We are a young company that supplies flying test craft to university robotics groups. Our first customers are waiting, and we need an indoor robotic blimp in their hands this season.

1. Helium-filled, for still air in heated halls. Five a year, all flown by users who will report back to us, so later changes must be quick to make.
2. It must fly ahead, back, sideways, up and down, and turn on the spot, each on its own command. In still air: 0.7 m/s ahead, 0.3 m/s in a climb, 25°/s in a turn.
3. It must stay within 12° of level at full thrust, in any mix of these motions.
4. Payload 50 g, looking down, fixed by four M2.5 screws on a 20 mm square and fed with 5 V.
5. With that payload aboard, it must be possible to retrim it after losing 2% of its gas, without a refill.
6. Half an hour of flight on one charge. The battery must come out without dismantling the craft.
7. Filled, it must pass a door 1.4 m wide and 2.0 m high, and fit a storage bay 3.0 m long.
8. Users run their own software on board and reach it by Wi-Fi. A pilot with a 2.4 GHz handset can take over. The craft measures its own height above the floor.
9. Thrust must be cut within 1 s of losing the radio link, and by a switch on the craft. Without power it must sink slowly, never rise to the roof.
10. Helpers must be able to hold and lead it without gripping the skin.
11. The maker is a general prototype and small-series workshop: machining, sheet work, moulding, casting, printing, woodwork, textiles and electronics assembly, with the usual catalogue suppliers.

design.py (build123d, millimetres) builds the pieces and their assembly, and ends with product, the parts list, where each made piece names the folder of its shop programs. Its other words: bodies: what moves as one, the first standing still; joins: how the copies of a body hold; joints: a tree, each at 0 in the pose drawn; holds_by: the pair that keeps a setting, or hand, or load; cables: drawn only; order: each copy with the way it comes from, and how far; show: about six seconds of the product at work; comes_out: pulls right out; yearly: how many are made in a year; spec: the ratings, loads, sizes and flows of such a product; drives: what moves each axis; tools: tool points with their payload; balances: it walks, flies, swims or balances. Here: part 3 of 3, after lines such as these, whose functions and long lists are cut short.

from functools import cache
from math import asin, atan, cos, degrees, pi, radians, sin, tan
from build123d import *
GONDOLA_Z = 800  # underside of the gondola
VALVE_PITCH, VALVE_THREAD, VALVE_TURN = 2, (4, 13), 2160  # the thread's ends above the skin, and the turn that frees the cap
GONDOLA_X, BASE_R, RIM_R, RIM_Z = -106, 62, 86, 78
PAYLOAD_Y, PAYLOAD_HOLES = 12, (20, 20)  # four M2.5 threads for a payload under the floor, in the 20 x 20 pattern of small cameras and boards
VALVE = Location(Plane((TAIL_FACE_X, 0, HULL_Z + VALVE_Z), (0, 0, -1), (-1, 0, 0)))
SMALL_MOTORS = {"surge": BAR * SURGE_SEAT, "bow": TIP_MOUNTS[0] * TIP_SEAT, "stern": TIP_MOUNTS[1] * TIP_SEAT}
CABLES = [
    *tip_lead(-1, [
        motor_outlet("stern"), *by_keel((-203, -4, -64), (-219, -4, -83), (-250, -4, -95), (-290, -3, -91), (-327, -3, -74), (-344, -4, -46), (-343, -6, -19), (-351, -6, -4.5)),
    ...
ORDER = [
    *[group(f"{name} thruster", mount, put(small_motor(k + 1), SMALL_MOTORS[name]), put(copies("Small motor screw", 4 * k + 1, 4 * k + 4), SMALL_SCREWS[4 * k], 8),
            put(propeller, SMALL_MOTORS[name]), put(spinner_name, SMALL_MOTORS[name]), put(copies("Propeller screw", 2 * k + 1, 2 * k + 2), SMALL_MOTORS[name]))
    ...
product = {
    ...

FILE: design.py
    # Direct drive: 3.3 mN m/A in the small motors and 6.8 in the large one. Their windings suit the propellers, so that full throttle on 11.1 V gives
    # these speeds and needs no current limit. The propellers then give 0.65 N (surge), 0.33 N (bow, stern) and 2.3 N (heave), and take 4, 1.8 and 25 mN m.
    # The centre of mass hangs 360 below the hull's axis: full thrust ahead or sideways tilts the craft 5 degrees, and a full climb 3. The flight board ramps each over 3 s
    "drives": [
        *({"joint": name, "by": [f"Small motor base-{k + 1}", f"Small motor bell-{k + 1}"], "rated": 0.009, "peak": 0.011, "speed": 6 * 30000} for k, name in enumerate(SMALL_MOTORS)),
        {"joint": "heave", "by": ["Heave motor base-1", "Heave motor bell-1"], "rated": 0.027, "peak": 0.033, "speed": 6 * 12000},
    ],
    "tools": [{"on": "Gondola-1", "at": [GONDOLA_X, PAYLOAD_Y, GONDOLA_Z], "payload_kg": 0.05}],  # four or five trim plates come out for it
    "cables": CABLES,
    "order": ORDER,
    "show": [
        {"move": {"heave": 1440}, "seconds": 1.5, "steady": True},
        {"move": {"heave": 2160, "surge": 1440}, "seconds": 1.5, "steady": True},
        {"move": {"heave": 2880, "surge": 2160, "bow": 1440, "stern": 1440}, "seconds": 1.5, "steady": True},
        {"move": {"heave": 3600, "surge": 1080, "bow": 2880, "stern": 0}, "seconds": 1.5, "steady": True},
    ],
    "spec": {
        "size": [2600, 1200, None],
        "grams": 1820,
        "volts": 11.1, "watts": 25, "run_hours": 0.5,
        "flows": [{"of": "helium", "bar": 0.003, "in": list((VALVE * Pos(0, 0, 17)).position), "out": list((VALVE * Pos(0, 0, -6)).position), "bore": 10,
                   "open": {"valve": VALVE_TURN}, "shut": {"valve": 0}}],
    },
}
